**Snake-arm robot for work inside closed aircraft structures**

**Who and why**
- Wing builders send fitters through small access holes to inspect fasteners and sealant. The work is slow and cramped.
- We want a slender, many-jointed snake arm, carried by a floor-mounted six-axis industrial arm, with a tilting camera head at its tip.
- Each system is built to order for one customer's cell: five a year. It is a premium product; reach and trust matter more than cost.

**Targets inside the structure**
- Enter through a 120 mm round hole and work 1.5 m beyond it.
- Turn a right-angled corner on a centre-line radius of 450 mm or less.
- Carry 5 kg at the tip, its centre of mass up to 50 mm from the tilt axis.
- Tilt the head 90° each way.
- Give light and pictures at the tip and at the hole.

**Targets outside**
- Present the snake arm level to holes 2.5 to 3 m from the machine's centre and 1 to 2 m above the floor.
- Weigh at most 1,600 kg without cabinets.
- Be lifted by a fork truck with 150 x 60 mm tines, set 950 to 1,000 mm apart.

**Safety and service**
- Hold its position when power fails; stop category 1.
- Never exceed 250 mm/s at the tip with the snake arm fitted.
- Worn drive parts of the snake arm are changed one at a time on site, without dismantling its joints.

**Interfaces and surroundings**
- The snake arm mounts on an ISO 9409-1-160-6-M10 flange, so the carrier can take other tools.
- 400 V supply; the control cabinets stand apart, on cables that unplug.
- Concrete floor, indoors, 10 to 35 °C.

# The design

**Ten joints through a 120 mm hole**

The hole sets the section and the corner sets the joints. I take links 90 mm across and let each joint bend 22.5°, so four joints make the corner. At a pitch of 150 mm the joints lie on a radius of 75 / sin 11.25° = 384 mm. A pitch of 200 mm would need 513 mm, which is over the limit. Ten joints and a tip wrist reach 1,710 mm past the end of the drive pack.

With the arm level, 5 kg at 1.59 m puts 78 N m on the first joint. I estimate 75 N m more for the arm's own weight, so 153 N m in all. Motors in the joints lose here: the 32 mm gear motor that fits the tip gives 3.5 N m. The joints are therefore pulled by ropes from outside, three to a link and thirty in all, on a 76 mm circle. The holes stand 7.9 mm apart and their flared mouths are 6.2 mm wide, so two more joints would leave 0.4 mm between mouths.

The ropes press the first joint together with an estimated 11 kN, or 15 kN in a sideways S-bend, which also twists it with 115 N m. A laminated rubber joint, 60 mm outside and 30 inside, would see 2.9 MPa of shear from that twist, far too much for rubber. I use a gimbal, which cannot twist: a 42CrMo4 vertebra with four 12 mm pins, running in composite bushes in the ears of 7075 guide discs. At 11 kN a bush bears 11,000 / 2 / (12 x 11) = 42 MPa; at 15 kN, with 2.3 kN across it from the twist, it bears 59.4, of the 60 allowed while swinging. That leaves almost no margin, and it caps the joint at 260 N m. As the 15 kN is an estimate, the bushes aren't shown to hold: it has to be worked out path by path, and a joint run under it, before release.

**Thirty pulls from a pack behind the flange**

A winch drum of 20 rope diameters would need 2,900 N x 32 mm = 93 N m. A 12 x 4 ball screw gives the same pull from a 25 mm gear motor: 2.2 N m x 2π x 0.85 / 4 mm = 2,900 N. The 3.2 mm stainless rope breaks at 7.8 kN, 2.7 times that. Three ropes give a link 2,900 x 0.038 x cos 30° = 95 N m, and I estimate 59 after friction. The ropes of all later links help each joint.

At 120 rpm a rope moves 8 mm/s, which turns one joint by 12° a second. The carriages travel 205 mm, so half the stroke allows 102.5 / 38 rad = 155° of total bend.

The actuators stand in one ring of 126 mm radius, 26.3 mm apart. Sheaves of 20 rope diameters and a nylon fairlead, curved to a radius of 64 mm, lead the ropes inward. Each rope pulls 15 mm beside its screw, so every carriage has a guide rod and two bushes to take the 44 N m. Its nut seat stands on two thin necks, which keep that tilt out of the nut.

Ten boards drive three motors each. The motors have brakes and battery-free absolute encoders, so nothing is homed after a power cut.

**Carrying it to the hole**

A level pack with its nose 3 m out and 2 m up puts the wrist centre 2.06 m from the shoulder. A 1,250 mm link arm and a 1,100 mm forearm reach 2.35 m.

I reckon the loads from rough masses: link arm 200 kg, forearm 210, wrist 80, pack 60, snake 10, load 5.

- A2 sees about 8,300 N m at full stretch. Its motor and reducer give 25 x 210 x 0.8 = 4,200, which fails alone. A 25 kN balancing cylinder on a 192 mm lever takes 4,800 and leaves 3,500. With the link arm upright its lever is nil, so it doesn't push the arm over.
- A3 sees about 2,700 N m and has 4,000.
- A1 stands upright, so weight puts no torque on it. Some 2,300 kg m² at 1 m/s² of tip acceleration asks 430 N m of 3,700.
- A4 and A5 see (60 x 0.53 + 10 x 1.88 + 5 x 2.71) x 9.81 = 630 N m and have 950 each.
- A6 only turns a bent snake, under 200 N m of 610.

The main bearings come inside the bought cycloidal reducers. The link arm's hollow section, about 260 mm square with 13 mm walls, sees under 10 MPa in bending, so it is sized for stiffness.

Motors at the wrist would load A2 and A3. I put the three wrist motors behind the elbow and run three shafts, one inside another, through the forearm. Bevel gears and belts take A5 and A6 on.

**Making five a year**

Column, base, link arm and wrist fork are sand-cast in ductile iron; forearm and swing housing in A356. Patterns pay at this number where dies don't, and one casting holds the cable ways and gear chambers that a weldment would need many plates for. Seats carry 3 mm of stock. Pack decks are laser-cut 6061 plate, then bored. The pack's and the balancer's covers are printed in PA12, which needs no mould. Discs, vertebrae and pins are turned, then milled or ground. Motors, reducers, gears, screws and bearings are bought.

**Cables**

Five cables lie in loose turns in the base and rise through a tube in the A1 reducer. Two conduits run inside the link arm. A box over the elbow turns 48 V into 24 V, and three hanging loops feed the pack. The tip's loom runs through the snake's middle. The loops and floor cables have slack for a quarter turn, so the controller holds A1, A4 and A6 within 90° each way while they are plugged in.

**Putting it together, and changing a rope**

The carrier goes up from the floor: pads, base with column, link arm, balancer, forearm, wrist. The pack is built deck by deck on tie rods. Links are bonded singly, pinned together from the root, then threaded. The finished unit is wired and tried on the bench before it meets the flange.

In each link tube a rope runs in its own acetal liner. Its front stop lies open in the joint gap at its link's far end, so it is cut at the pack, drawn out and replaced from the front. The last three ropes end under the tip wrist, which comes off with three screws. Each gear motor unscrews from behind.

**Against the brief**

- 120 mm hole: met. The widest part is the head, 101 mm.
- 1.5 m depth: met, 1,710 mm.
- Corner: radius met, 384 mm. With 5 kg I estimate 2,700 N in the worst rope of 2,900, so the loaded corner is to be tested.
- Tip: met. 5 kg at 50 mm asks 2.5 N m of 3.3, and the head tilts 100° each way.
- Light and pictures: met, with cameras and lamps in the head and the pack's nose.
- Holes at 2.5 to 3 m: met with the pack's nose at the hole. Feeding the snake arm in takes 1.7 m of travel; straight out from the machine at 1 m height, that would start with the wrist inside the column. There the arm must enter aslant, which is to be tested. Height hardly helps: for a hole 2.5 m out and 2 m up, the link arm would have to start leaning back 75°, and its range ends at 56°. Level entry straight ahead is therefore missed for nearly all these holes; it needs a floor slide that carries the base through the 1.7 m, and that will weigh more than the 215 kg which the mass limit leaves. Does the buyer want it all the same, or may holes straight ahead be entered aslant?
- Mass: met without a floor slide, 1,385 kg estimated.
- Fork truck: the fit is met, with pockets 190 x 90 mm inside and 974 mm apart. Half the weight, 6.8 kN x 103 mm on a 320 x 10 mm section, gives a bracket 131 MPa, of the 235 at which S235 yields, even without its gussets. Balance on the tines is to be tested.
- Power failure: every motor has a brake; holding is to be tested.
- Stop category 1 and 250 mm/s: these rest on the cabinets; to be tested.
- Service: met for ropes and gear motors, though three ropes need the tip wrist off. Missed for ball screws and carriages: they come out only with the pack's front plate off. Its thrust and front plates need seats that open to the rim and are shut by caps, so that each screw leaves sideways with its carriage and rod; the strength left in the plates has to be worked out. Missed for the fairlead too: it slides off only with the snake unbolted and all ropes drawn, so it must be split into segments with channels open toward the stem, held by a ring that comes off, as the ropes press them outward. One keeper holds all the sheaves; how a single one comes out is still to be worked out.
- Flange: met, with six M10 on a 160 mm circle and a 100 mm pilot. 400 V supply: met, the carrier's motors are made for it. Unplugging cables: met, with four plugs at the base.
- Concrete floor: four pads stand on twelve M16 anchors. With the arm stretched over one pad, 10.2 kN m / 1.05 m less a quarter of the weight lifts the opposite one with 6.3 kN; whether its three anchors hold that, and a hard stop, in the buyer's concrete has to be worked out.
- 35 °C air: I expect the pack 15 K warmer; to be tested.
- Cost: not costed.

Some weak spots are left. Zigzags of full bends would ask about 3,900 N of a rope, so the controller refuses them. There are no mechanical end stops; the limits are in the controller. This one can't stay, as a fault there could swing the arm into someone: A2 and A3 need fixed stops and A1 movable ones, all sized for the loaded arm at full speed. Bare, A1 turns through 370°, which leaves a fixed stop no place; with the snake arm on, its stops stand just past 90° each way. A shrink void may stay in the front of the column's shoulder barrel and a small one in the left wrist cover, so both places need a feeder or a chill, to be settled with the foundry, and the first castings are X-rayed there.

Open points, not yet in the model that follows:
- End stops, open screw seats and a split fairlead: all hold up its release.
- Floor slide: the release waits for the buyer's answer.

design.py (build123d, millimetres) builds the pieces and their assembly, and ends with product, the parts list, where each made piece names the folder of its shop programs. Its other words: bodies: what moves as one, the first standing still; joins: how the copies of a body hold; joints: a tree, each at 0 in the pose drawn; loops: pins that close a linkage; couples: gears, screws, belts and cables; cables: drawn only; order: each copy with the way it comes from, and how far; show: about six seconds of the product at work; stands: false if it is held, hung or bolted down; mounted: what a wall, door or bench holds; yearly: how many are made in a year; spec: the ratings, loads, sizes and flows of such a product; drives: what moves each axis; tools: tool points with their payload. Part 1 of 5:

FILE: design.py
"""Snake-arm robot: ten rope-driven joints and a tip wrist on a six-axis carrier.

Each link is drawn with x forward, y to its left and z up. The pack and the snake are drawn along z.
"""

import functools
import math
from bisect import bisect
from collections import defaultdict, namedtuple
from itertools import accumulate

from build123d import *


# ---------------------------------------------------------------- axes and pose
PAD_T = 25
SHOULDER_X, SHOULDER_Z = 350, 750
LINK, FOREARM, DROP, FLANGE = 1250, 1100, 55, 230
ROOT, PITCH, JOINTS = 890, 150, 10  # flange to first joint, joint to joint
TIP = 190  # last joint to the tip's axis
LEAN, DIP, WRIST_DIP = 29, 6, 7  # link arm back, forearm down, pack down
SNAKE_ROLL = 9  # of the gimbals against the pack, so that one guide disc serves both sides of a joint
BENDS = [(16, -6), (17, -6), (21, -7), (21, -7), (4, -3), (1, -1), (1, 0), (1, 0), (1, 1), (1, 1)]  # pitch and yaw of each joint
TIP_BEND, TIP_ROLL = 80, 17
BEND_MAX = 22.5  # of each hinge of a gimbal; the controller keeps the bend of both together under it too

# ---------------------------------------------------------------- fits and threads
STOCK = 3  # on the machined faces of castings
CAST_EDGE = STOCK + 1  # a chamfer, cast on round a machined face that a hand can meet; 1 of it stays
SLIP, TIGHT, SNUG = 0.05, 0.02, 0.03  # SNUG: the play of keyed hubs and of bonded rings
SPIGOT_PLAY, BEARING_GRIP = 0.2, 0.01  # in milled castings; on ball bearings' rings
PRINT_PLAY, PRINT_GLUE = 0.35, 0.5  # a side, round printed covers; across, where a part is bonded into a print
LEAD_IN, SEAT_LEAD = 0.5, 1
DOWEL_FREE = 0.5  # each way along its slot, for a dowel beside a pilot
THREAD_PITCH = {2.5: 0.45, 3: 0.5, 4: 0.7, 5: 0.8, 6: 1, 8: 1.25, 10: 1.5, 12: 1.75, 16: 2, 20: 2.5, 24: 3}
TAP_DRILL = {2.5: 2.05, 3: 2.5, 4: 3.3, 5: 4.2, 6: 5, 8: 6.8, 10: 8.5, 12: 10.2, 16: 14, 20: 17.5, 24: 21}
CLEAR = {2.5: 2.9, 3: 3.4, 4: 4.5, 5: 5.5, 6: 6.6, 8: 9, 10: 11, 12: 13.5, 16: 17.5, 20: 22, 24: 26}
Key = namedtuple("Key", "wide high long sunk")  # DIN 6885 A
KEY, MAIN_KEY = Key(6, 6, 18, 3.5), Key(10, 8, 36, 5)

X, Y, Z = Vector(1, 0, 0), Vector(0, 1, 0), Vector(0, 0, 1)
ABOVE = (Align.CENTER, Align.CENTER, Align.MIN)
BELOW = (Align.CENTER, Align.CENTER, Align.MAX)
FLIP = Rot(180, 0, 0)


def at(x, y, z, way=Z):
    """A place whose z axis points along way."""
    return Plane((x, y, z), x_dir=Y if abs(way.X) > 0.9 else X - way * way.X, z_dir=way).location


def polar(r, angle):
    return r * math.cos(math.radians(angle)), r * math.sin(math.radians(angle))


def ring(place, d, count, z=0, start=None):
    """Places on a bolt circle; the first lies half a step from x."""
    start = 180 / count if start is None else start
    return [place * Rot(0, 0, start + 360 * k / count) * Pos(d / 2, 0, z) for k in range(count)]


def shifted(places, z):
    return [p * Pos(0, 0, z) for p in places]


def outline(points, plane=Plane.XY):
    """A face from its corners; a third number is the radius of the arc that leads to that corner, plus for clockwise."""
    edges = []
    for a, b in zip(points, [*points[1:], points[0]]):
        p, q = Vector(*a[:2]), Vector(*b[:2])
        if len(b) == 2:
            edges.append(Edge.make_line(p, q))
        else:
            rise = abs(b[2]) - math.sqrt(max(b[2] ** 2 - (q - p).length ** 2 / 4, 0))
            edges.append(Edge.make_three_point_arc(p, (p + q) / 2 + Z.cross(q - p).normalized() * math.copysign(rise, b[2]), q))
    face = Face(Wire(edges))
    return plane * (face if face.normal_at().Z > 0 else -face)


def hull(a, ra, b, rb):
    """The corners of the outline round two circles that lie on x at a and b."""
    s = (ra - rb) / (b - a)
    c = math.sqrt(1 - s * s)
    return [(a + ra * s, -ra * c, -ra), (b + rb * s, -rb * c), (b + rb, 0, -rb), (b + rb * s, rb * c, -rb), (a + ra * s, ra * c), (a - ra, 0, -ra)]


def turn(points, place=Location(), mode=Mode.ADD):
    """Revolves a half section of (radius, z) about the place's z axis."""
    revolve(place * outline(points, Plane.XZ), Axis(place), mode=mode)


def turned(points):
    with BuildPart() as piece:
        turn(points)
    return piece.part


def bush(d, bore, z0, z1, edge=LEAD_IN):
    """The half section of a ring or pin with its outer edges broken."""
    return [(bore / 2, z0), (d / 2 - edge, z0), (d / 2, z0 + edge), (d / 2, z1 - edge), (d / 2 - edge, z1), (bore / 2, z1)]


def boss(places, d, height, mode=Mode.ADD):
    with Locations(*places):
        Cylinder(d / 2, height, align=ABOVE, mode=mode)


def drill(places, d, depth):
    with Locations(*places):
        Cylinder(d / 2, depth, align=BELOW, mode=Mode.SUBTRACT)


def tap(places, m, depth):
    """Blind threads, with the core hole three pitches deeper."""
    drill(places, m, depth)
    drill(places, TAP_DRILL[m], depth + 3 * THREAD_PITCH[m])


def mouths(places, d, depth):
    """Widens the mouths of holes with a twist drill, whose point stays."""
    for p in places:
        turn([(0, 0), (d / 2, 0), (d / 2, -depth), (0, -depth - 0.3 * d)], p, Mode.SUBTRACT)


def lead_in(places, d, edge=LEAD_IN):
    """Chamfers the mouths of holes."""
    with Locations(*places):
        Cone(d / 2 - edge, d / 2 + edge, 2 * edge, align=BELOW, mode=Mode.SUBTRACT)


def block(x0, x1, y0, y1, z0, z1, mode=Mode.ADD, place=Location()):
    with Locations(place * Pos((x0 + x1) / 2, (y0 + y1) / 2, (z0 + z1) / 2)):
        Box(abs(x1 - x0), abs(y1 - y0), abs(z1 - z0), mode=mode)


def slab(points, plane, a, b, corner=0, mode=Mode.ADD, taper=0):
    """An outline on a plane, extruded from a to b along the plane's normal."""
    face = outline(points)
    face = face.fillet_2d(corner, face.vertices()) if corner else face
    extrude(plane.offset(a) * face, b - a, dir=plane.z_dir, mode=mode, taper=taper)


def strip(points, t, r):
    """The section of a bent sheet: points are the corners of its outside, which turns to the left."""
    pts = [Vector(*p) for p in points]
    ways = [(b - a).normalized() for a, b in zip(pts, pts[1:])]
    outer, inner = [tuple(pts[0])[:2]], [tuple(pts[0] + Z.cross(ways[0]) * t)[:2]]
    for p, u, v in zip(pts[1:], ways, ways[1:]):
        back = (r + t) * math.tan(math.radians(u.get_angle(v) / 2))
        a, b = p - u * back, p + v * back
        outer += [(a.X, a.Y), (b.X, b.Y, -r - t)]
        inner += [(*tuple(a + Z.cross(u) * t)[:2], r), tuple(b + Z.cross(v) * t)[:2]]
    return [*outer, tuple(pts[-1])[:2], tuple(pts[-1] + Z.cross(ways[-1]) * t)[:2], *inner[::-1]]


def hexagon(across, z0, z1, mode=Mode.ADD):
    slab([polar(across / math.sqrt(3), 60 * k) for k in range(6)], Plane.XY, z0, z1, mode=mode)


def dowel_slot(place, d, depth):
    """A pilot centres the piece and the dowel only clocks it, so its slot lies along x, toward the pilot."""
    r = d / 2 + TIGHT
    slab(hull(-DOWEL_FREE, r, DOWEL_FREE, r), Plane(place), -depth, 0, mode=Mode.SUBTRACT)
    slab(hull(-DOWEL_FREE, r + LEAD_IN, DOWEL_FREE, r + LEAD_IN), Plane(place * FLIP), 0, LEAD_IN, mode=Mode.SUBTRACT, taper=45)


def key_for(d):
    """The main motors' shafts have the large key."""
    return MAIN_KEY if d == BIG.shaft else KEY


def keyway(d, z0, z1, closed=0):
    """A hub's bore, which slides on a shaft of d, with its keyway toward x; that stops short of z0 by closed."""
    k = key_for(d)
    boss([Pos(0, 0, z0)], d + SNUG, z1 - z0, Mode.SUBTRACT)
    block(0, d / 2 + k.high - k.sunk + 0.3, -k.wide / 2, k.wide / 2, z0 + closed, z1, Mode.SUBTRACT)


def key_seats(d, middles):
    """The floors of a shaft's key seats."""
    return [Plane((d / 2 - key_for(d).sunk, 0, z), x_dir=Z, z_dir=X).location for z in middles]


def key(place, k=KEY, mode=Mode.ADD):
    slab(hull((k.wide - k.long) / 2, k.wide / 2, (k.long - k.wide) / 2, k.wide / 2), Plane(place), 0, k.high, mode=mode)


def rectangle(x0, x1, y0, y1):
    return [(x0, y0), (x1, y0), (x1, y1), (x0, y1)]


# A round cut in a casting: its floor lies at place, and it takes away the ring from d to inner, up to height; lead is the chamfer at its mouth.
Seat = namedtuple("Seat", "place d inner height lead", defaults=[0])


def socket(face, d, inner, depth):
    """A seat that a spigot, a pilot or a bearing enters."""
    return Seat(face * Pos(0, 0, -depth), d, inner, depth, SEAT_LEAD)


def machine(seats):
    for s in seats:
        turn(rectangle(s.inner / 2, s.d / 2, 0, s.height), s.place, Mode.SUBTRACT)
        if s.lead:
            lead_in([s.place * Pos(0, 0, s.height)], s.d, s.lead)


# ---------------------------------------------------------------- lofted bodies
def section(x, y0, y1, z0, z1, above, below, mid, flat=0):
    """The outline across x, widest at height mid. above and below: 2 an ellipse, 3 full, 6 nearly square. flat: the +y side stands in by so much."""
    y, half, edges = (y0 + y1) / 2, (y1 - y0) / 2, []
    for high, power in ((z1 - mid, above), (z0 - mid, below)):
        fine = []
        for k in range(401):
            t, (wide, full) = k * math.pi / 400, (half - flat, power + (3 - power) * flat / 80) if k <= 200 else (-half, power)
            fine.append(Vector(x, y + wide * abs(math.cos(t)) ** (2 / full), mid + high * math.sin(t) ** (2 / full) * (0 < k < 400)))
        run = [0, *accumulate((b - a).length for a, b in zip(fine, fine[1:]))]
        spots = [(bisect(run, s := run[-1] * k / 16) - 1, s) for k in range(1, 16)]
        points = [fine[0], *(fine[i] + (fine[i + 1] - fine[i]) * ((s - run[i]) / (run[i + 1] - run[i])) for i, s in spots), fine[-1]]
        ways = [Vector(0, 0, way * high).normalized() * (run[-1] / 16) for way in (1, -1)]
        edges.append(Edge.make_spline(points, ways, parameters=list(range(17)), scale=False))
    return Wire(edges)


def even(rows, count=16):
    """Rows at even steps, on curves that pass through the given ones and never overshoot them."""
    steps = [b[0] - a[0] for a, b in zip(rows, rows[1:])]
    rates = [[(v - u) / h for u, v in zip(a, b)] for a, b, h in zip(rows, rows[1:], steps)]
    slopes = [rates[0], *([2 * p * q / (p + q) if p * q > 0 else 0 for p, q in zip(a, b)] for a, b in zip(rates, rates[1:])), rates[-1]]
    out = []
    for i in range(count):
        s, k = i * sum(steps) / (count - 1), 0
        while k < len(steps) - 1 and s > steps[k]:
            s, k = s - steps[k], k + 1
        t, h = s / steps[k], steps[k]
        out.append([(1 + 2 * t) * (1 - t) ** 2 * a + t * (1 - t) ** 2 * h * p + t * t * (3 - 2 * t) * b + t * t * (t - 1) * h * q for a, b, p, q in zip(rows[k], rows[k + 1], slopes[k], slopes[k + 1])])
    return out


def body(rows, wall=0, plane=Plane.XY, span=None):
    """A smooth solid through rows (x, y0, y1, z0, z1, above, below, mid). With wall: the room inside it, over span."""
    rows = even(rows)
    if wall:
        near = [(rows[max(k - 1, 0)], rows[min(k + 1, len(rows) - 1)]) for k in range(len(rows))]
        rows = [[r[0], *(r[i] + wall * math.hypot(1, (b[i] - a[i]) / (b[0] - a[0])) * (1 if i % 2 else -1) for i in range(1, 5)), *r[5:]] for r, (a, b) in zip(rows, near)]
        rows[0][0], rows[-1][0] = rows[0][0] - 1, rows[-1][0] + 1
    solid = Solid.make_loft([section(*r) for r in rows])
    if span:
        solid = (solid & Solid.make_box(span[1] - span[0], 4000, 4000, Plane((span[0], -2000, -2000)))).solids()[0]
    return plane * solid


UPRIGHT = Plane((0, 0, 0), x_dir=Z, z_dir=-X)  # rows rise along z; their heights count backward
SIDE = Plane((0, 0, 0), x_dir=X, z_dir=-Y)  # outlines of (x, z), extruded to the right

# ---------------------------------------------------------------- reducers and motors of the carrier
# A reducer's case flange lies on z = 0 to thick, its spigot sinks below, and its output face lies at rise.
Reducer = namedtuple("Reducer", "flange thick spigot sunk out rise pilot bore case_pcd case_n case_m out_pcd out_n out_m ratio kg")
REDUCER = {
    1: Reducer(440, 30, 380, 25, 340, 110, 200, 100, 410, 12, 12, 280, 12, 16, 185, 78),
    2: Reducer(370, 36, 310, 20, 280, 110, 160, 62, 340, 12, 12, 230, 12, 16, 210, 62),
    3: Reducer(325, 30, 270, 30, 240, 75, 130, 44, 298, 12, 12, 190, 10, 16, 201, 40),
    4: Reducer(250, 16, 190, 55, 196, 38, 110, 76, 226, 16, 8, 168, 8, 10, 141, 17),
    5: Reducer(200, 12, 160, 0, 150, 52, 70, 36, 181, 10, 8, 104, 12, 10, 141, 8),
    6: Reducer(200, 14, 150, 35, 140, 38, 56, 36, 178, 8, 8, 80, 8, 8, 91, 9),
}
PILOT_H = 6
Motor = namedtuple("Motor", "square length pilot pcd m thick shaft reach kg")
BIG = Motor(192, 220, 180, 215, 12, 16, 38, 58, 23)
SMALL = Motor(126, 230, 110, 130, 8, 12, 19, 58, 9)
MOTOR_PILOT_H = 4
# Each gear chamber is shut, by O-rings, shaft seals or sealed bearings and by flange sealant, and is filled with grease through one plug while another vents.
PLUG_M, PLUG_L = 10, 8  # DIN 906 M10 x 1
SPIGOT_CORD, SPIGOT_GLAND, MOTOR_CORD, MOTOR_RING = 4, (3, 5.5), 2, 183  # the gland's depth and width
TUBE_SEAL, PINION_SEAL = (100, 120, 12), (45, 62, 8)
GAUGE_M, GAUGE_DEPTH, GAUGE_CAP = 12, 10, (28, 7)  # a mastering gauge screws in where its cap sits
EARTH_DEPTH = 11  # of the M6 thread for an earth lead; it and the face round it stay free of paint
MARK_D, MARK_DEPTH = 4, 3  # two witness marks at each axis line up at its zero, where the resolver's turn is set

# ---------------------------------------------------------------- base
PAD, PAD_AT, ANCHOR_AT = 280, 370, 105
ANCHOR_HOLES = [Pos(ANCHOR_AT, ANCHOR_AT), Pos(ANCHOR_AT, 15 - ANCHOR_AT), Pos(15 - ANCHOR_AT, ANCHOR_AT)]
BASE_R, BASE_T, COLLAR_R, COLLAR_Z, BASE_WALL = 500, 42, 446, 100, 18
BOLT_R, BOLT_SPREAD = 473, 8
TABLE_Z = 305
A1 = at(0, 0, TABLE_Z, -Z)
PEDESTAL_Z, PEDESTAL_R, PEDESTAL_T, PEDESTAL_FOOT = TABLE_Z - REDUCER[1].rise, 178, 30, (208, 122)
SKIRT_R, SKIRT_T, SKIRT_H, SKIRT_LIP, SKIRT_LEAN, SKIRT_BEND = 441, 2, 200, 330, 10, 8
BOX_FACE, BOX_W, BOX_D, BOX_Z, BOX_T = -505, 440, 100, (15, 230), 2
BASE_BOLTS = [Pos(*polar(BOLT_R, 45 + 90 * k + s * BOLT_SPREAD), BASE_T) for k in range(4) for s in (-1, 1)]
PAD_BOLTS = [Pos(-PAD_AT, -PAD_AT, PAD_T - BASE_T) * p for p in BASE_BOLTS[:2]]
BASE_BOX_SCREWS = [at(BOX_FACE, s * 110, z, -X) for s in (-1, 1) for z in (32, 78)]
BASE_CABLE, BASE_CABLE_D = at(BOX_FACE, 0, 52, -X), 54
BASE_EARTH = at(BOX_FACE, -70, 55, -X) * Rot(0, 0, 90)  # in reach inside the junction box
SKIRT_Z = COLLAR_Z + 0.4
SKIRT_FACE = Pos(SKIRT_R, 0, SKIRT_Z) * Rot(0, 90 - SKIRT_LEAN, 0)
SKIRT_SCREWS = [Rot(0, 0, 4 + 90 * k) * SKIRT_FACE * Pos(-13, 0, 0) for k in range(4)]
SKIRT_MARK = SKIRT_FACE * Pos(20 - SKIRT_H, 0, 0)
BASE_SEATS = [
    Seat(at(0, 0, 0, -Z), 2 * BASE_R + 20, 780, STOCK),
    Seat(at(0, 0, PEDESTAL_Z - PEDESTAL_T, -Z), 312, 248, STOCK),
    Seat(at(0, 0, PEDESTAL_Z), 2 * PEDESTAL_R + 10, 100, STOCK),
    socket(at(0, 0, PEDESTAL_Z), REDUCER[1].pilot, 100, PILOT_H + 1),
    *(Seat(p, 50, 0, STOCK) for p in BASE_BOLTS),
]


def marks(places):
    drill(shifted(places, 1), MARK_D, MARK_DEPTH + 1)


def make_floor_pad():
    with BuildPart() as pad:
        slab(rectangle(-PAD / 2, PAD / 2, -PAD / 2, PAD / 2), Plane.XY, 0, PAD_T, 6)
        drill(PAD_BOLTS, 24, PAD_T)
        drill(shifted(ANCHOR_HOLES, PAD_T), CLEAR[16], PAD_T)
    return pad.part


@functools.cache
def base_casting():
    top, under = PEDESTAL_Z + STOCK, PEDESTAL_Z - PEDESTAL_T
    with BuildPart() as base:
        turn([(400, -STOCK), (BASE_R - CAST_EDGE, -STOCK), (BASE_R, CAST_EDGE - STOCK), (BASE_R - 1, 42), (BASE_R - 7, 49, -7), (COLLAR_R + 10, 62), (COLLAR_R + 1, 74, 14), (COLLAR_R, COLLAR_Z),
              (240, COLLAR_Z), (*PEDESTAL_FOOT, 35), (PEDESTAL_R, top), (60, top), (61, under + 4), (126, under + 4), (128, under - STOCK), (153, under - STOCK), (156, under + 2),
              (165, under + 2), (190, 112), (236, COLLAR_Z - BASE_WALL, -50), (405, COLLAR_Z - BASE_WALL), (420, 67, 15), (421, 50), (401, 30, 22)])
        lip = [SKIRT_FACE * Pos(x, 0, -SKIRT_T - SLIP) for x in (4, -26)]
        turn([*((p.position.X, p.position.Z) for p in lip), (414, lip[1].position.Z), (410, lip[0].position.Z)])
        for k in range(6):  # ribs
            slab([(180, 140), (205, 30), (410, 20), (430, 60), (430, 90), (225, 92)], Plane.XZ.rotated((0, 0, 30 + 60 * k)), -8, 8)
        for k in range(4):  # recesses for the bolts
            slab([polar(r, 45 + 90 * k + a) for r, a in ((540, -15), (540, 15), (COLLAR_R + 8, 13), (COLLAR_R + 8, -13))], Plane.XY, BASE_T + STOCK, COLLAR_Z, mode=Mode.SUBTRACT)
        slab([(COLLAR_R + 4, -22), (520, -34), (520, 34), (COLLAR_R + 4, 22)], Plane.XY, 30, COLLAR_Z, mode=Mode.SUBTRACT)
        slab([(BOX_FACE, -135), (-415, -150), (-415, 150), (BOX_FACE, 135)], Plane.XY, 8, COLLAR_Z - 2, 10)
        slab([(BOX_FACE + 24, -84), (-380, -84), (-380, 84), (BOX_FACE + 24, 84)], Plane.XY, 24, COLLAR_Z - BASE_WALL - 2, 12, Mode.SUBTRACT)
        for s in (-1, 1):
            slab([(BOX_FACE + 26, s * 80), (-380, s * 80), (-380, s * 122), (BOX_FACE + 26, s * 114)], Plane.XY, 30, 70, 8, Mode.SUBTRACT)
        drill([BASE_CABLE], BASE_CABLE_D, 30)
    return base.part


def make_base():
    r = REDUCER[1]
    with BuildPart() as base:
        add(base_casting())
        machine(BASE_SEATS)
        drill(BASE_BOLTS, CLEAR[24], BASE_T)
        drill(ring(Pos(0, 0, PEDESTAL_Z), r.out_pcd, r.out_n), CLEAR[r.out_m], PEDESTAL_T)
        tap(BASE_BOX_SCREWS, 8, 17)
        tap([BASE_EARTH], 6, EARTH_DEPTH)
        tap(shifted(SKIRT_SCREWS, -SKIRT_T), 6, 12)
    return base.part


# ---------------------------------------------------------------- column
TABLE_R, TABLE_T, TUB_WALL = 440, 26, 16
BARREL_R, BARREL_Y, DOME_Y, SHOULDER_MOTOR_Y = 250, 30, 248, 78
A2 = at(SHOULDER_X, BARREL_Y, SHOULDER_Z, -Y)
MOTOR_1_OFFSET, MOTOR_1_ANGLE, MOTOR_1_Z = 150, 145, 385
MOTOR_1 = Rot(0, 0, MOTOR_1_ANGLE) * Pos(MOTOR_1_OFFSET, 0, MOTOR_1_Z)
MOTOR_2 = at(SHOULDER_X, SHOULDER_MOTOR_Y, SHOULDER_Z, Y)
TRUNNION_X, TRUNNION_Z, BALANCER_Y, LUG_GAP, LUG_T, TRUNNION_D = -420, 640, -245, 135, 42, 40
TRUNNIONS = [at(TRUNNION_X, BALANCER_Y + s * (LUG_GAP + LUG_T), TRUNNION_Z, Y * s) for s in (-1, 1)]
TRUNNION_PCD, LUG_BORE = 68, TRUNNION_D + SNUG
LUG_WEB, LUG_WEB_T = [(-425, 480), (-360, 320), (-140, 320), (-140, 365), (-215, 520)], 32  # ties the inner lug to the rear wall, the table and its hub, and feeds it in the mould
COLUMN_EARTH = MOTOR_1 * Pos(0, 111)
MOTOR_WALL = SHOULDER_MOTOR_Y - BARREL_Y - REDUCER[2].sunk - 2
RECESS_R, RECESS_FLOOR, CASE_GRIP = 182, SHOULDER_MOTOR_Y - 4, 42  # round the shoulder's motor; the reducer's screws go in from there
SHOULDER_SCREWS = ring(A2 * FLIP, REDUCER[2].case_pcd, REDUCER[2].case_n, CASE_GRIP)
TABLE_TOP, SEAL_Z = TABLE_Z + 2 * TABLE_T, TABLE_Z + REDUCER[1].sunk + 3
COLUMN_PLUGS = [Pos(*polar(MOTOR_1_OFFSET, a), TABLE_TOP) for a in (225, 285)] + [at(SHOULDER_X, RECESS_FLOOR, SHOULDER_Z + s * 140, Y) for s in (-1, 1)]
COLUMN_MARKS = [at(TABLE_R, 0, TABLE_Z + 12, X), at(SHOULDER_X + BARREL_R, BARREL_Y + 14, SHOULDER_Z, X)]
CENTRE_TUBE_Z, CENTRE_TUBE_WALL = (PEDESTAL_Z - PILOT_H, MOTOR_1_Z + 3), 5
DRAINS = [Pos(x, y, TABLE_Z + TABLE_T) for x, y in ((-290, 60), (-290, -20), (-190, -230), (-60, -290), (120, -270), (240, -190), (290, -60), (-205, 215))]
POCKET, POCKET_T, POCKET_Z, POCKET_OUT = (396, 200, 100), 5, 505, 8  # hollow section 200 x 100 x 5
BRACKET_Z, BRACKET_PITCH, BRACKET_PAD_H, BRACKET_PADS = 462, 100, 52, [(-200, -442, -354), (58, 316, 274)]  # each pad: middle, face, back
BRACKET_SCREWS = [at(x + k * BRACKET_PITCH, y, BRACKET_Z, Y * (y - back)) for x, y, back in BRACKET_PADS for k in (-1, 0, 1)]
BUFFER_R, BUFFER_T, BUFFER_ARC, BUFFER_GROOVES = (226, 254), 62, (-10, 108), (18, 36)
BUFFER_SCREWS = [A2 * Pos(*polar(238, a)) for a in (0, 49, 98)]
TUB = [(320, -385, 385, -385, 385, 2, 2, 0, 65), (410, -398, 380, -392, 420, 2.8, 2, 40, 70), (500, -424, 372, -450, 470, 4.5, 2, 100, 70),
       (620, -426, 362, -535, 482, 5, 2, 130, 62), (750, -424, 335, -570, 482, 5, 2, 130, 42), (1010, -420, 215, -520, 470, 5, 2, 130, 0)]
COLUMN_SEATS = [
    Seat(A1, 456, 300, STOCK),
    socket(A1, REDUCER[1].spigot, REDUCER[1].spigot - 2 * STOCK, REDUCER[1].sunk + 2),
    socket(at(0, 0, SEAL_Z, -Z), TUBE_SEAL[1], 100, TUBE_SEAL[2] + 0.5),
    Seat(MOTOR_1, 262, 100, STOCK),
    socket(MOTOR_1, BIG.pilot, 100, MOTOR_PILOT_H + 1),
    Seat(A2, 2 * BARREL_R + 6, 280, STOCK),
    socket(A2, REDUCER[2].spigot, REDUCER[2].spigot - 2 * STOCK, REDUCER[2].sunk + 1),
    Seat(MOTOR_2, 254, 100, STOCK),
    socket(MOTOR_2, BIG.pilot, 100, MOTOR_PILOT_H + 1),
]


@functools.cache
def column_casting():
    table = TABLE_Z + TABLE_T
    inward = A2 * FLIP
    dome = [*bush(2 * BARREL_R, 0, 0, 78, CAST_EDGE - STOCK)[:3], (BARREL_R, 78), (RECESS_R + 10, DOME_Y - BARREL_Y, -200), (0, DOME_Y - BARREL_Y)]
    with BuildPart() as column:
        add(body(TUB, plane=UPRIGHT))
        add(body(TUB, TUB_WALL, UPRIGHT), mode=Mode.SUBTRACT)
        # the left wall sweeps down to the tail; the right wall is a low rim that rises to the balancer's lug
        slab([(700, 1100), (-600, 1100), (-600, 690), (-380, 715), (30, 860, -900), (250, 962), (700, 962)], SIDE, -500, 500, mode=Mode.SUBTRACT)
        slab([(700, 410), (700, 1100), (-600, 1100), (-600, 490), (-110, 490), (110, 410, -400)], SIDE, -BARREL_Y - 1, 500, mode=Mode.SUBTRACT)
        with BuildPart(mode=Mode.PRIVATE) as cheek:
            add(body(TUB, 5, UPRIGHT))
            slab([(60, 325), (700, 325), (700, 760), (130, 760)], SIDE, -BARREL_Y - 22, -BARREL_Y - 2, mode=Mode.INTERSECT)
        add(cheek.part)
        turn(dome, inward)
        turn([(RECESS_R + 14, 42), (234, 42), (234, 78), (RECESS_R + 16, 178, -184)], inward, Mode.SUBTRACT)
        with BuildPart(mode=Mode.PRIVATE) as mouth:  # carries the motor's recess on to the wall
            add(body(TUB, 5, UPRIGHT))
            turn(rectangle(160, RECESS_R + 13, 170, 300), inward, Mode.INTERSECT)
        add(mouth.part)
        slab(rectangle(-150, 15, -255, -150), Plane(A2), -140, -60, 20, Mode.SUBTRACT)  # cable way
        turn(rectangle(0, RECESS_R, RECESS_FLOOR - BARREL_Y, 300), inward, Mode.SUBTRACT)
        turn(rectangle(50, 124, -10, STOCK), MOTOR_2)
        boss([A2], 2 * BARREL_R - 4, STOCK)
        block(-60, 60, BARREL_R - STOCK, BARREL_R, -200, STOCK, Mode.SUBTRACT, A2)  # a flat to stand on
        drill([A2 * Pos(0, 0, STOCK)], REDUCER[2].spigot - 2 * STOCK, REDUCER[2].sunk + STOCK + 2)
        drill([MOTOR_2 * Pos(0, 0, STOCK)], 120, 60)
        turn([(0, TABLE_Z + 4), (TABLE_R - 4, TABLE_Z + 4), (TABLE_R, TABLE_Z + 8, -4), (TABLE_R, table - 10), (TABLE_R - 8, table - 2, -9), (380, table + 6), (365, table - 4),
              (250, table - 4), (228, TABLE_TOP), (0, TABLE_TOP)])
        block(-TABLE_R, TABLE_R, TABLE_R - 8, TABLE_R + 1, TABLE_Z, table, Mode.SUBTRACT)  # a flat to stand on
        boss([Pos(0, 0, TABLE_Z - STOCK)], 450, 10)
        boss([MOTOR_1 * Pos(0, 0, -62)], 250, 62 + STOCK)
        web = -BALANCER_Y - LUG_GAP - LUG_T / 2
        slab(LUG_WEB, SIDE, web - LUG_WEB_T / 2, web + LUG_WEB_T / 2)
        drill([A1 * Pos(0, 0, STOCK)], REDUCER[1].spigot - 2 * STOCK, REDUCER[1].sunk + STOCK + 3)
        drill([MOTOR_1 * Pos(0, 0, STOCK)], 110, MOTOR_1_Z + STOCK + 1 - SEAL_Z)  # for the pinion; it ends 10 above the spigot's O-ring
        drill([Pos(0, 0, MOTOR_1_Z + 10)], 104, 90)
        for p in TRUNNIONS:
            y = sorted((-p.position.Y, -p.position.Y + math.copysign(LUG_T, p.position.Y - BALANCER_Y)))
            slab([(-474, 470), (-300, 440), (-170, 470), (-190, 510), (-365, 728), (-474, 715)], SIDE, *y, 25)
        for x, y, back in BRACKET_PADS:
            slab(rectangle(x - BRACKET_PITCH - 30, x + BRACKET_PITCH + 30, BRACKET_Z - BRACKET_PAD_H / 2, BRACKET_Z + BRACKET_PAD_H / 2), SIDE, *sorted((-y, -back)), 12)
    return column.part


def make_column():
    with BuildPart() as column:
        add(column_casting())
        machine(COLUMN_SEATS)
        tap(ring(A1, REDUCER[1].case_pcd, REDUCER[1].case_n), 12, 24)
        drill(SHOULDER_SCREWS, CLEAR[12], CASE_GRIP)
        boss(SHOULDER_SCREWS, 20, STOCK, Mode.SUBTRACT)
        tap(ring(MOTOR_1, BIG.pcd, 4), BIG.m, 18)
        drill(ring(MOTOR_2, BIG.pcd, 4), BIG.m, MOTOR_WALL)
        tap(BUFFER_SCREWS, 8, 18)
        drill(DRAINS, 8, TABLE_T)
        drill(COLUMN_PLUGS, PLUG_M, TABLE_T)
        marks(COLUMN_MARKS)
        tap(BRACKET_SCREWS, 16, 26)
        tap([COLUMN_EARTH], 6, EARTH_DEPTH)
        drill(TRUNNIONS, LUG_BORE, LUG_T)
        tap([p for t in TRUNNIONS for p in ring(t, TRUNNION_PCD, 4)], 8, 16)
    return column.part


def rounded_tube(d, wall, z0, z1):
    """The half section of a tube whose mouths are rounded inside."""
    r, edge = d / 2, wall - 2 * SEAT_LEAD
    return [(r - wall + edge, z0, -edge), *bush(d, 0, z0, z1, SEAT_LEAD)[1:-1], (r - wall + edge, z1), (r - wall, z1 - edge, -edge), (r - wall, z0 + edge)]


CENTRE_TUBE = rounded_tube(TUBE_SEAL[0] - SLIP, CENTRE_TUBE_WALL, *CENTRE_TUBE_Z)


def make_centre_tube():
    """It stands still in the reducer of A1, keeps the grease in and the cables off the castings."""
    return turned(CENTRE_TUBE)


# ---------------------------------------------------------------- link arm
HUB_R, HUB_Y, HUB_FLOOR, HEAD_R, LINK_WALL = 222, (20, -175), 32, 172, 13
ELBOW_Y, BOLT_MOUTH = -115, 6
LINK_FOOT = at(0, BARREL_Y - REDUCER[2].rise, 0, Y)
LINK_HEAD = at(0, ELBOW_Y - REDUCER[3].rise, LINK, Y)
HEAD_SCREWS, SPOT_D, SPOT_DEPTH = ring(LINK_HEAD * FLIP, REDUCER[3].out_pcd, REDUCER[3].out_n, HUB_FLOOR), 26, 2  # each head lies on a spot face
HUB_COVER_D, HUB_COVER_T, HUB_LIP = 352, 3, 14
HUB_FACE = at(0, HUB_Y[1], 0, -Y)
HUB_SCREWS = [HUB_FACE * Pos(*polar(166, a)) for a in (-30, -90, -150)]
CRANK_X, CRANK_Z, CRANK_D, CRANK_GAP = -196, -28, 40, 44
CRANK = at(CRANK_X, BALANCER_Y, CRANK_Z, -Y)
CRANK_OUT, CRANK_IN = 66, 62  # the clevis's faces, from the rod's middle
CRANK_BORE = CRANK_D - 2 * TIGHT  # the pin is ground to h6 for its needles, so the grip comes off the hole
LINK_EARTH = HUB_FACE * Rot(0, 0, -60) * Pos(207, 0) * Rot(0, 0, 90)
LINK_MARKS = [at(HUB_R, -50, 0, X), at(-HEAD_R, LINK_HEAD.position.Y - 16, LINK, -X)]
LINK_GAUGE, GAUGE_BOSS = Rot(0, -64, 0) * at(HUB_R + 10, -54, 0, X), (34, 16)
LIFTING_RIBS, RIB_R, RIB_L = [Vector(60, -352, 190), Vector(55, -362, 1050)], 17, 110  # their front ends
CLIP_PADS, CLIP_PAD_H = [at(70, -392, 640, -Y), at(70, -391, 520, -Y)], 20  # for cable clips
# z, outer y, inner y, half width
BEAM_ROWS = [(-70, -318, -50, 205), (50, -338, -56, 206), (150, -358, -84, 190), (250, -376, -110, 170), (400, -395, -128, 148), (550, -405, -140, 134),
             (700, -405, -152, 123), (850, -394, -166, 118), (1000, -376, -184, 120), (1120, -352, -198, 131), (LINK, -320, -202, 156)]
BEAM = [(z, y0, y1, -w, w, 7, 7, 0) for z, y0, y1, w in BEAM_ROWS]
LINK_SEATS = [
    Seat(LINK_FOOT, 292, 100, STOCK),
    socket(LINK_FOOT, REDUCER[2].pilot, 100, PILOT_H + 1),
    Seat(LINK_HEAD, 262, 80, STOCK),
    socket(LINK_HEAD, REDUCER[3].pilot, 80, PILOT_H + 1),
]


@functools.cache
def link_arm_casting():
    outer = LINK_FOOT.position.Y - HUB_Y[1]
    inner = HUB_Y[0] - LINK_FOOT.position.Y
    with BuildPart() as arm:
        add(body(BEAM, plane=UPRIGHT))
        turn([(0, -outer), (HUB_R - 8, -outer), (HUB_R, 8 - outer), (HUB_R, inner), (0, inner)], LINK_FOOT * Rot(0, 0, 90))
        turn([(0, -122), (HEAD_R - 40, -122), (HEAD_R, -82, -40), (HEAD_R, -4), (0, -4)], LINK_HEAD * Rot(0, 0, -90))
        for end in LIFTING_RIBS:
            add(Plane(end, z_dir=X) * Solid.make_cylinder(RIB_R, RIB_L, Plane((0, 0, -RIB_L))))
            add(Solid.make_sphere(RIB_R).moved(Pos(end)))
        slab([(-179, -90), (-400, -90), (-400, 60), (-330, 12), (-240, -16), (-179, -62)], Plane.YZ, -300, 300, mode=Mode.SUBTRACT)
        add(body(BEAM, LINK_WALL, UPRIGHT, (-80, LINK - 80)).cut(LINK_FOOT * Solid.make_cylinder(HUB_R - 6, 200, Plane((0, 0, -HUB_FLOOR))), LINK_HEAD * Solid.make_cylinder(HEAD_R - 6, 100, Plane((0, 0, -HUB_FLOOR)))), mode=Mode.SUBTRACT)
        turn([(0, -HUB_FLOOR), (176, -HUB_FLOOR), (196, -HUB_FLOOR - 20, 20), (198, HUB_LIP - outer), (154, HUB_LIP - outer), (154, -outer - 1), (0, -outer - 1)], LINK_FOOT, Mode.SUBTRACT)
        turn([(0, -4), (186, -4), (196, 6, -10), (198, inner), (0, inner)], LINK_FOOT, Mode.SUBTRACT)
        turn([(0, -HUB_FLOOR), (116, -HUB_FLOOR), (126, -HUB_FLOOR - 10, 10), (130, -200), (0, -200)], LINK_HEAD, Mode.SUBTRACT)
        boss([LINK_FOOT * Pos(0, 0, -6)], 284, 6 + STOCK)
        boss([LINK_HEAD * Pos(0, 0, -6)], 254, 6 + STOCK)
        drill([LINK_FOOT * Pos(0, 0, STOCK)], 110, 50)
        drill([LINK_HEAD * Pos(0, 0, STOCK)], 90, 50)
        turn(rectangle(154, 200, -outer, HUB_LIP - outer), LINK_FOOT * Rot(0, 0, 90))
        # the clevis for the balancer's rod
        slab([(-206, 70), (-238, -28), (-196, -70, -42), (-154, -28, -42), (-150, 70)], SIDE, -BALANCER_Y - CRANK_IN, -BALANCER_Y + CRANK_OUT)
        slab([(-300, -100), (-120, -100), (-120, 25), (-190, 40), (-300, 110)], SIDE, -BALANCER_Y - CRANK_GAP / 2, -BALANCER_Y + CRANK_GAP / 2, mode=Mode.SUBTRACT)
        for p in CLIP_PADS:
            add(Solid.make_cone(18, 12, CLIP_PAD_H, Plane(p.position, z_dir=-Y)))
        add(Rot(0, 36, 0) * at(HUB_R - 6, -115, 0, X) * Solid.make_cone(26, 14, 24))  # lug for an optional range limiter
        boss([LINK_GAUGE * FLIP], *GAUGE_BOSS)
        for z in (530, 690):  # small pads along the rear edge
            add(Solid.make_cone(10, 7, 12, Plane((-90, -397, z), z_dir=-Y)))
    return arm.part


def make_link_arm():
    with BuildPart() as arm:
        add(link_arm_casting())
        machine(LINK_SEATS)
        for n, place, d in ((2, LINK_FOOT, 16), (3, LINK_HEAD, CLEAR[16])):
            drill(ring(place, REDUCER[n].out_pcd, REDUCER[n].out_n), d, HUB_FLOOR)
        mouths(ring(LINK_FOOT, REDUCER[2].out_pcd, REDUCER[2].out_n), CLEAR[16], BOLT_MOUTH)
        drill(HEAD_SCREWS, SPOT_D, SPOT_DEPTH)
        marks(LINK_MARKS)
        tap([LINK_GAUGE], GAUGE_M, GAUGE_DEPTH)
        drill(HUB_SCREWS, 6, HUB_LIP)
        tap([LINK_EARTH], 6, EARTH_DEPTH)
        turn([(0, CRANK_OUT + 30), (CRANK_BORE / 2, CRANK_OUT + 30), (CRANK_BORE / 2, -CRANK_IN - 1), (0, -CRANK_IN - 13)], CRANK, Mode.SUBTRACT)
    return arm.part


# ---------------------------------------------------------------- forearm
FORE_REAR, FORE_NOSE, FORE_WALL, ELBOW_R, ELBOW_MOTOR_Y = -230, 760, 14, 180, 140
A3 = at(0, ELBOW_Y, 0, -Y)
MOTOR_3 = at(0, ELBOW_MOTOR_Y, 0, Y)
A4 = at(FORE_NOSE, 0, -DROP, X)
SHAFT_LINE = at(0, 0, -DROP, X)  # the wrist's three shafts, one inside the other
MOTOR_STEP, MOTOR_PLATE_T = 135, 15
WEB_X, WEB_T, WEB_BEARING = -172, 22, (60, 78, 10)
FORE = [(FORE_REAR + 4, -104, 104, -402, 120, 5, 5, -DROP), (-160, -108, 110, -386, 132, 5, 5, -DROP), (-50, -112, 120, -284, 140, 4, 4, -DROP), (100, -118, 128, -224, 132, 3, 3, -DROP), (300, -126, 128, -188, 104, 2.3, 2.3, -DROP),
        (500, -122, 122, -178, 78, 2, 2, -DROP), (FORE_NOSE - 20, -114, 114, -169, 59, 2, 2, -DROP)]
REAR_HALF, REAR_Z, REAR_RIM = 108, (-406, 124), 26
REAR_FACE = at(FORE_REAR, 0, 0, -X)
REAR_SCREWS = [at(FORE_REAR, s * 94, z, -X) for s in (-1, 1) for z in (70, -70, -210, -350)]
DECK, DECK_HALF = Pos(420, 0, 165) * Rot(0, 8, 0), 92  # the elbow box's lower front edge
DECK_SCREWS, DECK_BOSS = [DECK * Pos(x, s * 70, 0) for x in (-530, -130) for s in (-1, 1)], (20, 30)
CLAMP, CLAMP_LUG_Y = Pos(290, -176, 62), -50  # the conduit clamp's seat, and the outer end of its lug
CLAMP_SCREWS = [CLAMP * Pos(0, s * 36, 0) for s in (-1, 1)]
ELBOW_FLOOR, ELBOW_WALL = A3 * Pos(0, 0, -REDUCER[3].sunk - 2), 12  # of the elbow's gear chamber
ELBOW_PLUGS = ring(ELBOW_FLOOR, 120, 4)  # they shut the holes that hold the casting on the mill
WEB_HOLES = [at(WEB_X, y, z - DROP, -X) for y in (-60, 60) for z in (-25, 25)]  # for the screws that hold it on end
FORE_MARKS = [at(1 - ELBOW_R, ELBOW_Y - 56, 0, -X), at(FORE_NOSE - 10, 0, 125 - DROP)]
FORE_HUMP, FORE_RIBS, FORE_RIB_Y = Pos(380, -42, 112), [(280, -114), (285, -162)], -140  # each rib: its front end, and its height
RIM_SCREWS, RIM_BOSS = [Rot(0, -a, 0) * at(ELBOW_R + 2, ELBOW_Y - 16, 0, X) for a in (65, 80, 95)], 18  # their bosses are milled
# Through this hatch the belts of A4 and A5 are hooked on their motors, looked at and gauged
HATCH, HATCH_Y, HATCH_RIM, HATCH_T = (-206, -120, -286, -114), 117, 18, 3
HATCH_COVER = rectangle(*(v + s * HATCH_RIM for v, s in zip(HATCH, (-1, 1, -1, 1))))
HATCH_SCREWS = [at(x, HATCH_Y, z, Y) for x in (HATCH[0] - HATCH_RIM / 2, HATCH[1] + HATCH_RIM / 2) for z in (HATCH[2], sum(HATCH[2:]) / 2, HATCH[3])]
FORE_EARTH = MOTOR_3 * Pos(0, -111) * Rot(0, 0, 180)
FORE_SEATS = [
    Seat(A3, 332, 240, STOCK),
    socket(A3, REDUCER[3].spigot, REDUCER[3].spigot - 2 * STOCK, REDUCER[3].sunk + 1),
    socket(ELBOW_FLOOR, PINION_SEAL[1], PINION_SEAL[1] - 2 * STOCK, PINION_SEAL[2] + 0.5),
    Seat(MOTOR_3, 262, 150, STOCK),
    socket(MOTOR_3, BIG.pilot, 150, MOTOR_PILOT_H + 1),
    Seat(A4, 264, 160, STOCK),
    socket(A4, REDUCER[4].spigot, REDUCER[4].spigot - 2 * STOCK, REDUCER[4].sunk + 1),
    socket(at(WEB_X, 0, -DROP, -X), WEB_BEARING[1], 68, WEB_BEARING[2]),
]


@functools.cache
def forearm_casting():
    with BuildPart() as arm:
        slab([(-570, -125), (-90, -95), (-90, 0), (-570, 0)], Plane(DECK * SIDE.location), -DECK_HALF, DECK_HALF, 14)
        slab(rectangle(-556, -104, -78, 78), Plane(DECK), -130, 1, 6, Mode.SUBTRACT)
        boss(shifted(DECK_SCREWS, -DECK_BOSS[1]), *DECK_BOSS)
        add(body(FORE))
        turn([(0, -70), (ELBOW_R - 30, -70), (ELBOW_R, -40, -30), (ELBOW_R, 4), (0, 4)], A3)
        turn([(0, -50), (125, -50), *bush(250, 0, -50, STOCK, CAST_EDGE)[3:]], MOTOR_3)
        turn([(0, -70), (112, -70), (116, -30), (125, -22, 12), *bush(250, 0, -70, STOCK, CAST_EDGE)[3:]], A4)
        slab([(CLAMP_LUG_Y, 0), (110, 0), (110, -90), (50, -90), (CLAMP_LUG_Y, -30)], Plane(CLAMP * Plane.YZ.location), -28, 28)
        turn([(0, 0), (18, 0), (25, -5, 8), (62, -55), (0, -55)], FORE_HUMP)
        for end, z in FORE_RIBS:
            slab(rectangle(170, end, z - 15, z + 15), SIDE, 40, -FORE_RIB_Y, 12)
        slab(HATCH_COVER, SIDE, -HATCH_Y, -70, 16)
        add(body(FORE, FORE_WALL, span=(FORE_REAR + 20, FORE_NOSE - 60)).cut(A3 * Solid.make_cylinder(ELBOW_R - 8, 60, Plane((0, 0, -44))), MOTOR_3 * Solid.make_cylinder(122, 40, Plane((0, 0, -34)))), mode=Mode.SUBTRACT)
        turn([(0, -70), (100, -70), (118, -36), (110, -16), (0, -16)], MOTOR_3, Mode.SUBTRACT)
        boss(ring(MOTOR_3, BIG.pcd, 4, -33), 28, 20)
        with BuildPart() as rim:
            slab(rectangle(-REAR_HALF, REAR_HALF, *REAR_Z), Plane.YZ, FORE_REAR - STOCK, FORE_REAR + 22, 50)
            chamfer(rim.edges().group_by(Axis.X)[0], CAST_EDGE)
        slab(rectangle(REAR_RIM - REAR_HALF, REAR_HALF - REAR_RIM, REAR_Z[0] + REAR_RIM, REAR_Z[1] - REAR_RIM), Plane.YZ, FORE_REAR - STOCK, FORE_REAR + 24, 40, Mode.SUBTRACT)
        slab(rectangle(*HATCH), SIDE, -HATCH_Y, -50, 14, Mode.SUBTRACT)
        slab(rectangle(-102, 102, -113, -10), Plane.YZ, WEB_X, WEB_X + WEB_T)  # web for the shafts' bearing, as wide under the bore as it is thick
        drill([at(WEB_X, 0, -DROP, -X)], 70, WEB_T)
        turn([(166, 0), (ELBOW_R, 0), (ELBOW_R - 1, 68), (168, 68)], A3)
        boss(shifted(RIM_SCREWS, -6), RIM_BOSS, 6 + STOCK)
        drill([A3 * Pos(0, 0, 10)], 332, 10 - STOCK)
        drill([A3 * Pos(0, 0, STOCK)], REDUCER[3].spigot - 2 * STOCK, REDUCER[3].sunk + STOCK + 2)
        drill([A3], PINION_SEAL[1] - 2 * STOCK, 80)
        drill([MOTOR_3 * Pos(0, 0, STOCK)], 158, 30)
        drill([A4 * Pos(0, 0, STOCK)], REDUCER[4].spigot - 2 * STOCK, 80)
    return arm.part


def make_forearm():
    with BuildPart() as arm:
        add(forearm_casting())
        machine(FORE_SEATS)
        block(FORE_REAR - STOCK, FORE_REAR, -REAR_HALF, REAR_HALF, *REAR_Z, Mode.SUBTRACT)
        tap(ring(A3, REDUCER[3].case_pcd, REDUCER[3].case_n), 12, 26)
        tap(ring(MOTOR_3, BIG.pcd, 4), BIG.m, 22)
        tap(ring(A4, REDUCER[4].case_pcd, REDUCER[4].case_n), 8, 17)
        tap(REAR_SCREWS + DECK_SCREWS, 8, 18)
        tap(CLAMP_SCREWS, 8, 23)
        tap(HATCH_SCREWS + [FORE_EARTH], 6, EARTH_DEPTH)
        drill(ELBOW_PLUGS, PLUG_M, ELBOW_WALL)
        boss(RIM_SCREWS, RIM_BOSS + 2, STOCK, Mode.SUBTRACT)
        drill(RIM_SCREWS, 8, 17)
        drill(WEB_HOLES, 8, WEB_T)
        marks(FORE_MARKS)
    return arm.part


# ---------------------------------------------------------------- wrist
FORK_FOOT = at(FORE_NOSE + REDUCER[4].rise - FOREARM, 0, 0, -X)
CROSS_X, FORK_GAP, FORK_Y, COVER_WALL = -225, 78, 106, 5
COVER_H, PULLEY_Z = {1: 50, -1: 36}, {1: 22, -1: 9}  # left and right


def cheek(side, inset=0):
    """The outline of a cheek and its cover: slim on the right, wide round the reducer on the left."""
    return hull(CROSS_X, 70 - inset, 0, (84 if side < 0 else 114) - inset)


CARTRIDGE_D, CARTRIDGE_L, CARTRIDGE_FLANGE, CARTRIDGE_T, CARTRIDGE_PCD = 80, 46, 110, 8, 96
CARTRIDGES = [at(CROSS_X, FORK_Y, 0, Y), at(CROSS_X, -FORK_Y, 0, -Y), at(0, -FORK_Y, 0, -Y)]
A5 = at(0, FORK_Y + REDUCER[5].thick, 0, -Y)
FORK_HOLES = [Pos(*polar(REDUCER[4].out_pcd / 2, s * a)) for s in (-1, 1) for a in (66, 82, 98, 114)]
FORK_BOLTS = [FORK_FOOT * p for p in FORK_HOLES]
FORK_BOLT_GRIP, FORK_HEAD_D = 22, 18
FORK_MOUTH = (14, 7)  # of each bolt hole
COVER_HOLES = {-1: [(x, s * z) for s in (-1, 1) for x, z in ((-235, 62), (-165, 65), (-95, 70), (-25, 74), (48, 58))] + [(76, 0), (CROSS_X - 63, 0)],
               1: [(x, s * z) for s in (-1, 1) for x, z in ((-235, 62), (-130, 82), (-30, 103), (66, 85))] + [(CROSS_X - 63, 0)]}

TENSIONER_AT, TENSIONER_R, TENSIONER_THROW = (90, 20.5), 14, 2  # from the cross shaft; the belt is 5 longer than its straight way
TENSIONERS = {side: at(0, side * FORK_Y, 0, Y * side) * Pos(CROSS_X + TENSIONER_AT[0], TENSIONER_AT[1]) for side in (1, -1)}
TENSIONER_SCREWS = {side: p * Pos(TENSIONER_THROW, 0) for side, p in TENSIONERS.items()}
TOOLING_HOLES = {side: [at(x, side * FORK_Y, s * z, Y * side) for x, z in spots for s in (-1, 1)] for side, spots in ((1, ((22, 101), (-62, 95.5))), (-1, ((41, 41), (-55, 38))))}
FORK_PLUGS, FORK_MARKS = [at(CROSS_X + 52, 0, s * 24, X) for s in (-1, 1)], [at(FORK_FOOT.position.X + 12, 0, 108)]
FORK_GAUGE = at(-8, -(FORK_GAP + FORK_Y) / 2, 92)
FORK_SEATS = [
    Seat(FORK_FOOT, 228, 80, STOCK),
    socket(FORK_FOOT, REDUCER[4].pilot, 80, PILOT_H + 1),
    *(socket(p, CARTRIDGE_D + SPIGOT_PLAY / 2, CARTRIDGE_D - 2 * STOCK, 50 if p.position.X else 30) for p in CARTRIDGES),
    socket(at(0, FORK_Y, 0, Y), REDUCER[5].spigot, REDUCER[5].spigot - 2 * STOCK, FORK_Y - FORK_GAP + 2),
]
SWING_R, SWING_Y, SWING_BEARING = 76, (-70, FORK_Y + REDUCER[5].thick - REDUCER[5].rise), (80, 100, 10)
TOOL_FLANGE_D, TOOL_FLANGE_T, TOOL_PCD, TOOL_PILOT = 200, 22, 160, 100  # ISO 9409-1-160-6-M10
A6 = at(FLANGE - TOOL_FLANGE_T - REDUCER[6].rise, 0, 0, X)
SWING_FACE, SWING_BACK = at(0, SWING_Y[1], 0, Y), at(0, SWING_Y[0], 0, -Y)
SWING_DOWEL, DOWEL_SUNK = SWING_FACE * Pos(REDUCER[5].out_pcd / 2, 0), 12  # it clocks the housing; the twelve screws hold 2,400 N m by friction
SWING_PLUGS = [Rot(0, a, 0) * at(0, -10, -SWING_R, -Z) for a in (20, 160)]
SWING_MARKS, FLANGE_MARK = [at(0, -56, SWING_R), at(A6.position.X - 10, 0, 100)], at(TOOL_FLANGE_D / 2, 0, TOOL_FLANGE_T / 2, X)
MITRE_BEARING, MITRE_BEARING_X, MITRE_WEB = (20, 52, 15), 58, (56, 75)  # right behind the last gear of A6, in a web that the gear passes through
SWING_SEATS = [
    Seat(A6, 212, 120, STOCK),
    socket(A6, REDUCER[6].spigot, REDUCER[6].spigot - 2 * STOCK, REDUCER[6].sunk + 1),
    socket(at(MITRE_WEB[1], 0, 0, X), MITRE_BEARING[1], MITRE_BEARING[1] - 2 * STOCK, MITRE_WEB[1] - MITRE_WEB[0] + 1),
    Seat(SWING_FACE, 152, 0, STOCK),
    socket(SWING_FACE, REDUCER[5].pilot, 0, PILOT_H + 1),
    Seat(SWING_BACK, 140, 80, STOCK),
    socket(SWING_BACK, SWING_BEARING[1], 80, SWING_BEARING[2]),
]


@functools.cache
def wrist_fork_casting():
    with BuildPart() as fork:
        turn([(0, STOCK), (108, STOCK), (108, -30), (98, -70, 110), (64, -126), (0, -126)], FORK_FOOT)
        slab(rectangle(CROSS_X - 60, CROSS_X + 52, -62, 62), SIDE, -FORK_GAP - 2, FORK_GAP + 2, 20)
        for s in (-1, 1):
            slab(cheek(s), SIDE, *sorted((-s * FORK_GAP, -s * (FORK_Y + STOCK))))
        for s in (-1, 1):  # room for the swing housing
            for x, z in ((-110, 74), (-70, 90)):
                slab([(-186, -FORK_GAP), (-186, FORK_GAP + 12), (x, FORK_GAP + 12), (x + 40, FORK_GAP), (x + 40, -FORK_GAP)], Plane.XY, *sorted((s * z, s * 130)), mode=Mode.SUBTRACT)
        boss([FORK_GAUGE * FLIP], GAUGE_CAP[0] - 2, GAUGE_BOSS[1])
        drill([FORK_FOOT * Pos(0, 0, STOCK)], 86, 112)
        drill(shifted(FORK_BOLTS, -FORK_BOLT_GRIP - STOCK), FORK_HEAD_D + 1, 100)
        with BuildPart(mode=Mode.SUBTRACT):  # the bevel gears' chamber
            turn([(0, -18), (54, -18), (68, -32, 14), (68, -75), (50, -112), (0, -112)], FORK_FOOT)
            block(-400, 0, -55, 55, -100, 100, Mode.INTERSECT)
        drill([p * Pos(0, 0, STOCK) for p in CARTRIDGES[:2]], CARTRIDGE_D - 2 * STOCK, FORK_Y)
        drill([at(CROSS_X, 57, 0, Y)], 84, 114)
        drill([CARTRIDGES[2] * Pos(0, 0, STOCK)], CARTRIDGE_D - 2 * STOCK, 40)
        drill([at(0, FORK_Y + STOCK, 0, Y)], REDUCER[5].spigot - 2 * STOCK, 40)
    return fork.part


def make_wrist_fork():
    with BuildPart() as fork:
        add(wrist_fork_casting())
        machine(FORK_SEATS)
        for s in (-1, 1):
            block(CROSS_X - 90, 120, s * FORK_Y, s * (FORK_Y + STOCK), -120, 120, Mode.SUBTRACT)
            tap([at(x, s * FORK_Y, z, Y * s) for x, z in COVER_HOLES[s]], 5, 12)
        tap([p for c in CARTRIDGES for p in ring(c, CARTRIDGE_PCD, 4, start=0)] + [*TENSIONER_SCREWS.values()], 6, 13)
        drill([p for places in TOOLING_HOLES.values() for p in places], 6, FORK_Y - FORK_GAP)
        tap(ring(at(0, FORK_Y, 0, Y), REDUCER[5].case_pcd, REDUCER[5].case_n), 8, 16)
        drill(FORK_BOLTS, CLEAR[10], FORK_BOLT_GRIP)
        drill(FORK_PLUGS, PLUG_M, 24)
        marks(FORK_MARKS)
        tap([FORK_GAUGE], GAUGE_M, GAUGE_DEPTH)
        mouths(FORK_BOLTS, *FORK_MOUTH)
        drill(shifted(FORK_BOLTS, -FORK_BOLT_GRIP), FORK_HEAD_D, STOCK)
    return fork.part


@functools.cache
def swing_housing_casting():
    nose = A6.position.X
    with BuildPart() as swing:
        turn([(0, STOCK), (100, STOCK), (100, -22), (82, -44), (64, -80), (62, -nose), (0, -nose)], A6)
        turn(bush(2 * SWING_R, 0, SWING_Y[0] + 2, SWING_Y[1] - 2, 5), at(0, 0, 0, Y))
        boss([SWING_FACE * Pos(0, 0, -4)], 136, 4 + STOCK)
        boss([SWING_BACK * Pos(0, 0, -4)], 132, 4 + STOCK)
        turn([(0, SWING_Y[0] - STOCK), (45, SWING_Y[0] - STOCK), (45, -55), (56, -55), (63, -48, -7), (63, 29), (56, 36, -7), (0, 36)], at(0, 0, 0, Y), Mode.SUBTRACT)
        drill([A6 * Pos(0, 0, STOCK)], REDUCER[6].spigot - 2 * STOCK, REDUCER[6].sunk + STOCK + 2)
        turn([(0, -30), (66, -30), (66, -42), (51, -80), (35, -108), (35, -nose), (0, -nose)], A6 * Rot(0, 0, 90), Mode.SUBTRACT)
        turn(rectangle(MITRE_BEARING[1] / 2 - STOCK, 58, *MITRE_WEB), at(0, 0, 0, X))
    return swing.part


def make_swing_housing():
    with BuildPart() as swing:
        add(swing_housing_casting())
        machine(SWING_SEATS)
        tap(ring(A6, REDUCER[6].case_pcd, REDUCER[6].case_n), 8, 18)
        tap(ring(SWING_FACE, REDUCER[5].out_pcd, REDUCER[5].out_n), REDUCER[5].out_m, 20)
        dowel_slot(SWING_DOWEL, 8, DOWEL_SUNK + 1)
        drill(SWING_PLUGS, PLUG_M, 16)
        marks(SWING_MARKS)
    return swing.part


# ---------------------------------------------------------------- covers, boxes and brackets of the carrier
COVER_BOSS, COVER_SUNK = 11, 6
BRACKET_T, BRACKET_L, BRACKET_LEGS, BRACKET_R = 10, 320, (75, 140), 12
BRACKET_PLACES = [Pos(x, y, POCKET_Z) * Rot(0, 0, 180 * (y < 0)) for x, y, _ in BRACKET_PADS]
BRACKET_HOLES = [BRACKET_PLACES[1].inverse() * p * FLIP for p in BRACKET_SCREWS[3:]]
ELBOW_BOX_L, ELBOW_BOX = 710, [(262, 0), (262, 142), (12, 207), (-130, 207), (-130, 0)]
JUNCTION_L, JUNCTION = BOX_Z[1] - BOX_Z[0], [(BOX_W / 2, 0), (BOX_W / 2, BOX_D), (-BOX_W / 2, BOX_D), (-BOX_W / 2, 0)]
JUNCTION_PLACE = Plane((BOX_FACE, 0, BOX_Z[1]), x_dir=Z, z_dir=-X).location
BOX_FLANGE, BOX_BEND, BOX_SCREW_Z, CLINCH_HOLE, SEAL_GAP = 28, 2, 17, 5.4, 5
BUTTON_D, PLUG_D = 22, 25
BUTTONS = [at(0, y, 84, X) for y in (118, 152, 186)]
BOX_PLUGS = [at(x, y, 0, -Z) for x, y in ((-45, 122), (-45, 172), (-45, 222), (-590, 172), (-590, 222))]
SIDE_PLUG = at(-620, ELBOW_BOX[-1][0], 62, -Y)
LID_RIVETS = [at(x, ELBOW_BOX[-1][0], z, -Y) for x, z in ((-470, 168), (-300, 185), (-300, 168), (-235, 168), (-288, 90), (-213, 67), (-114, 58), (-86, 130))]
SUPPLY_AT, SUPPLY = Pos(-395, 10, BOX_T), (215, 115, 50)
SUPPLY_SCREWS = [SUPPLY_AT * Pos(x * 75, y * 25, -BOX_T) * FLIP for x in (-1, 1) for y in (-1, 1)]
STRIP_AT, STRIP = Pos(-160, 172, BOX_T), (30, 150, 26)
STRIP_SCREWS = [STRIP_AT * Pos(0, y * 66, -BOX_T) * FLIP for y in (-1, 1)]
JUNCTION_PLUGS = [at(-150, y, BOX_D, Z) for y in (110, 170)]
HEAVY_PLUGS = [Pos(x, 0, BOX_D) for x in (-178, -120)]  # for the motors' power, and for their brakes and resolvers
HEAVY_BASE, HEAVY_HOOD, HEAVY_CUT = (43, 140, 4), (43, 120, 76), (35, 108)  # heavy-duty connector, size 24B
HEAVY_SCREWS = [Pos(x * 16, y * 65) for x in (-1, 1) for y in (-1, 1)]
EARTH_STUDS = [Pos(-60, -150, 0), Pos(-60, -150, BOX_D) * FLIP]  # in the junction box and in its lid, on bare metal
HOOD_HALF, HOOD_WALL, HOOD_SCREW_X = 128, 4, 70
HOOD_ENDS, HOOD_RIDGES = (-232, 325), [(-186, -170), (26, 38)]
CLAMP_SIZE, CLAMP_GAP, CONDUIT_D = (50, 96, 38), 24, 49.5
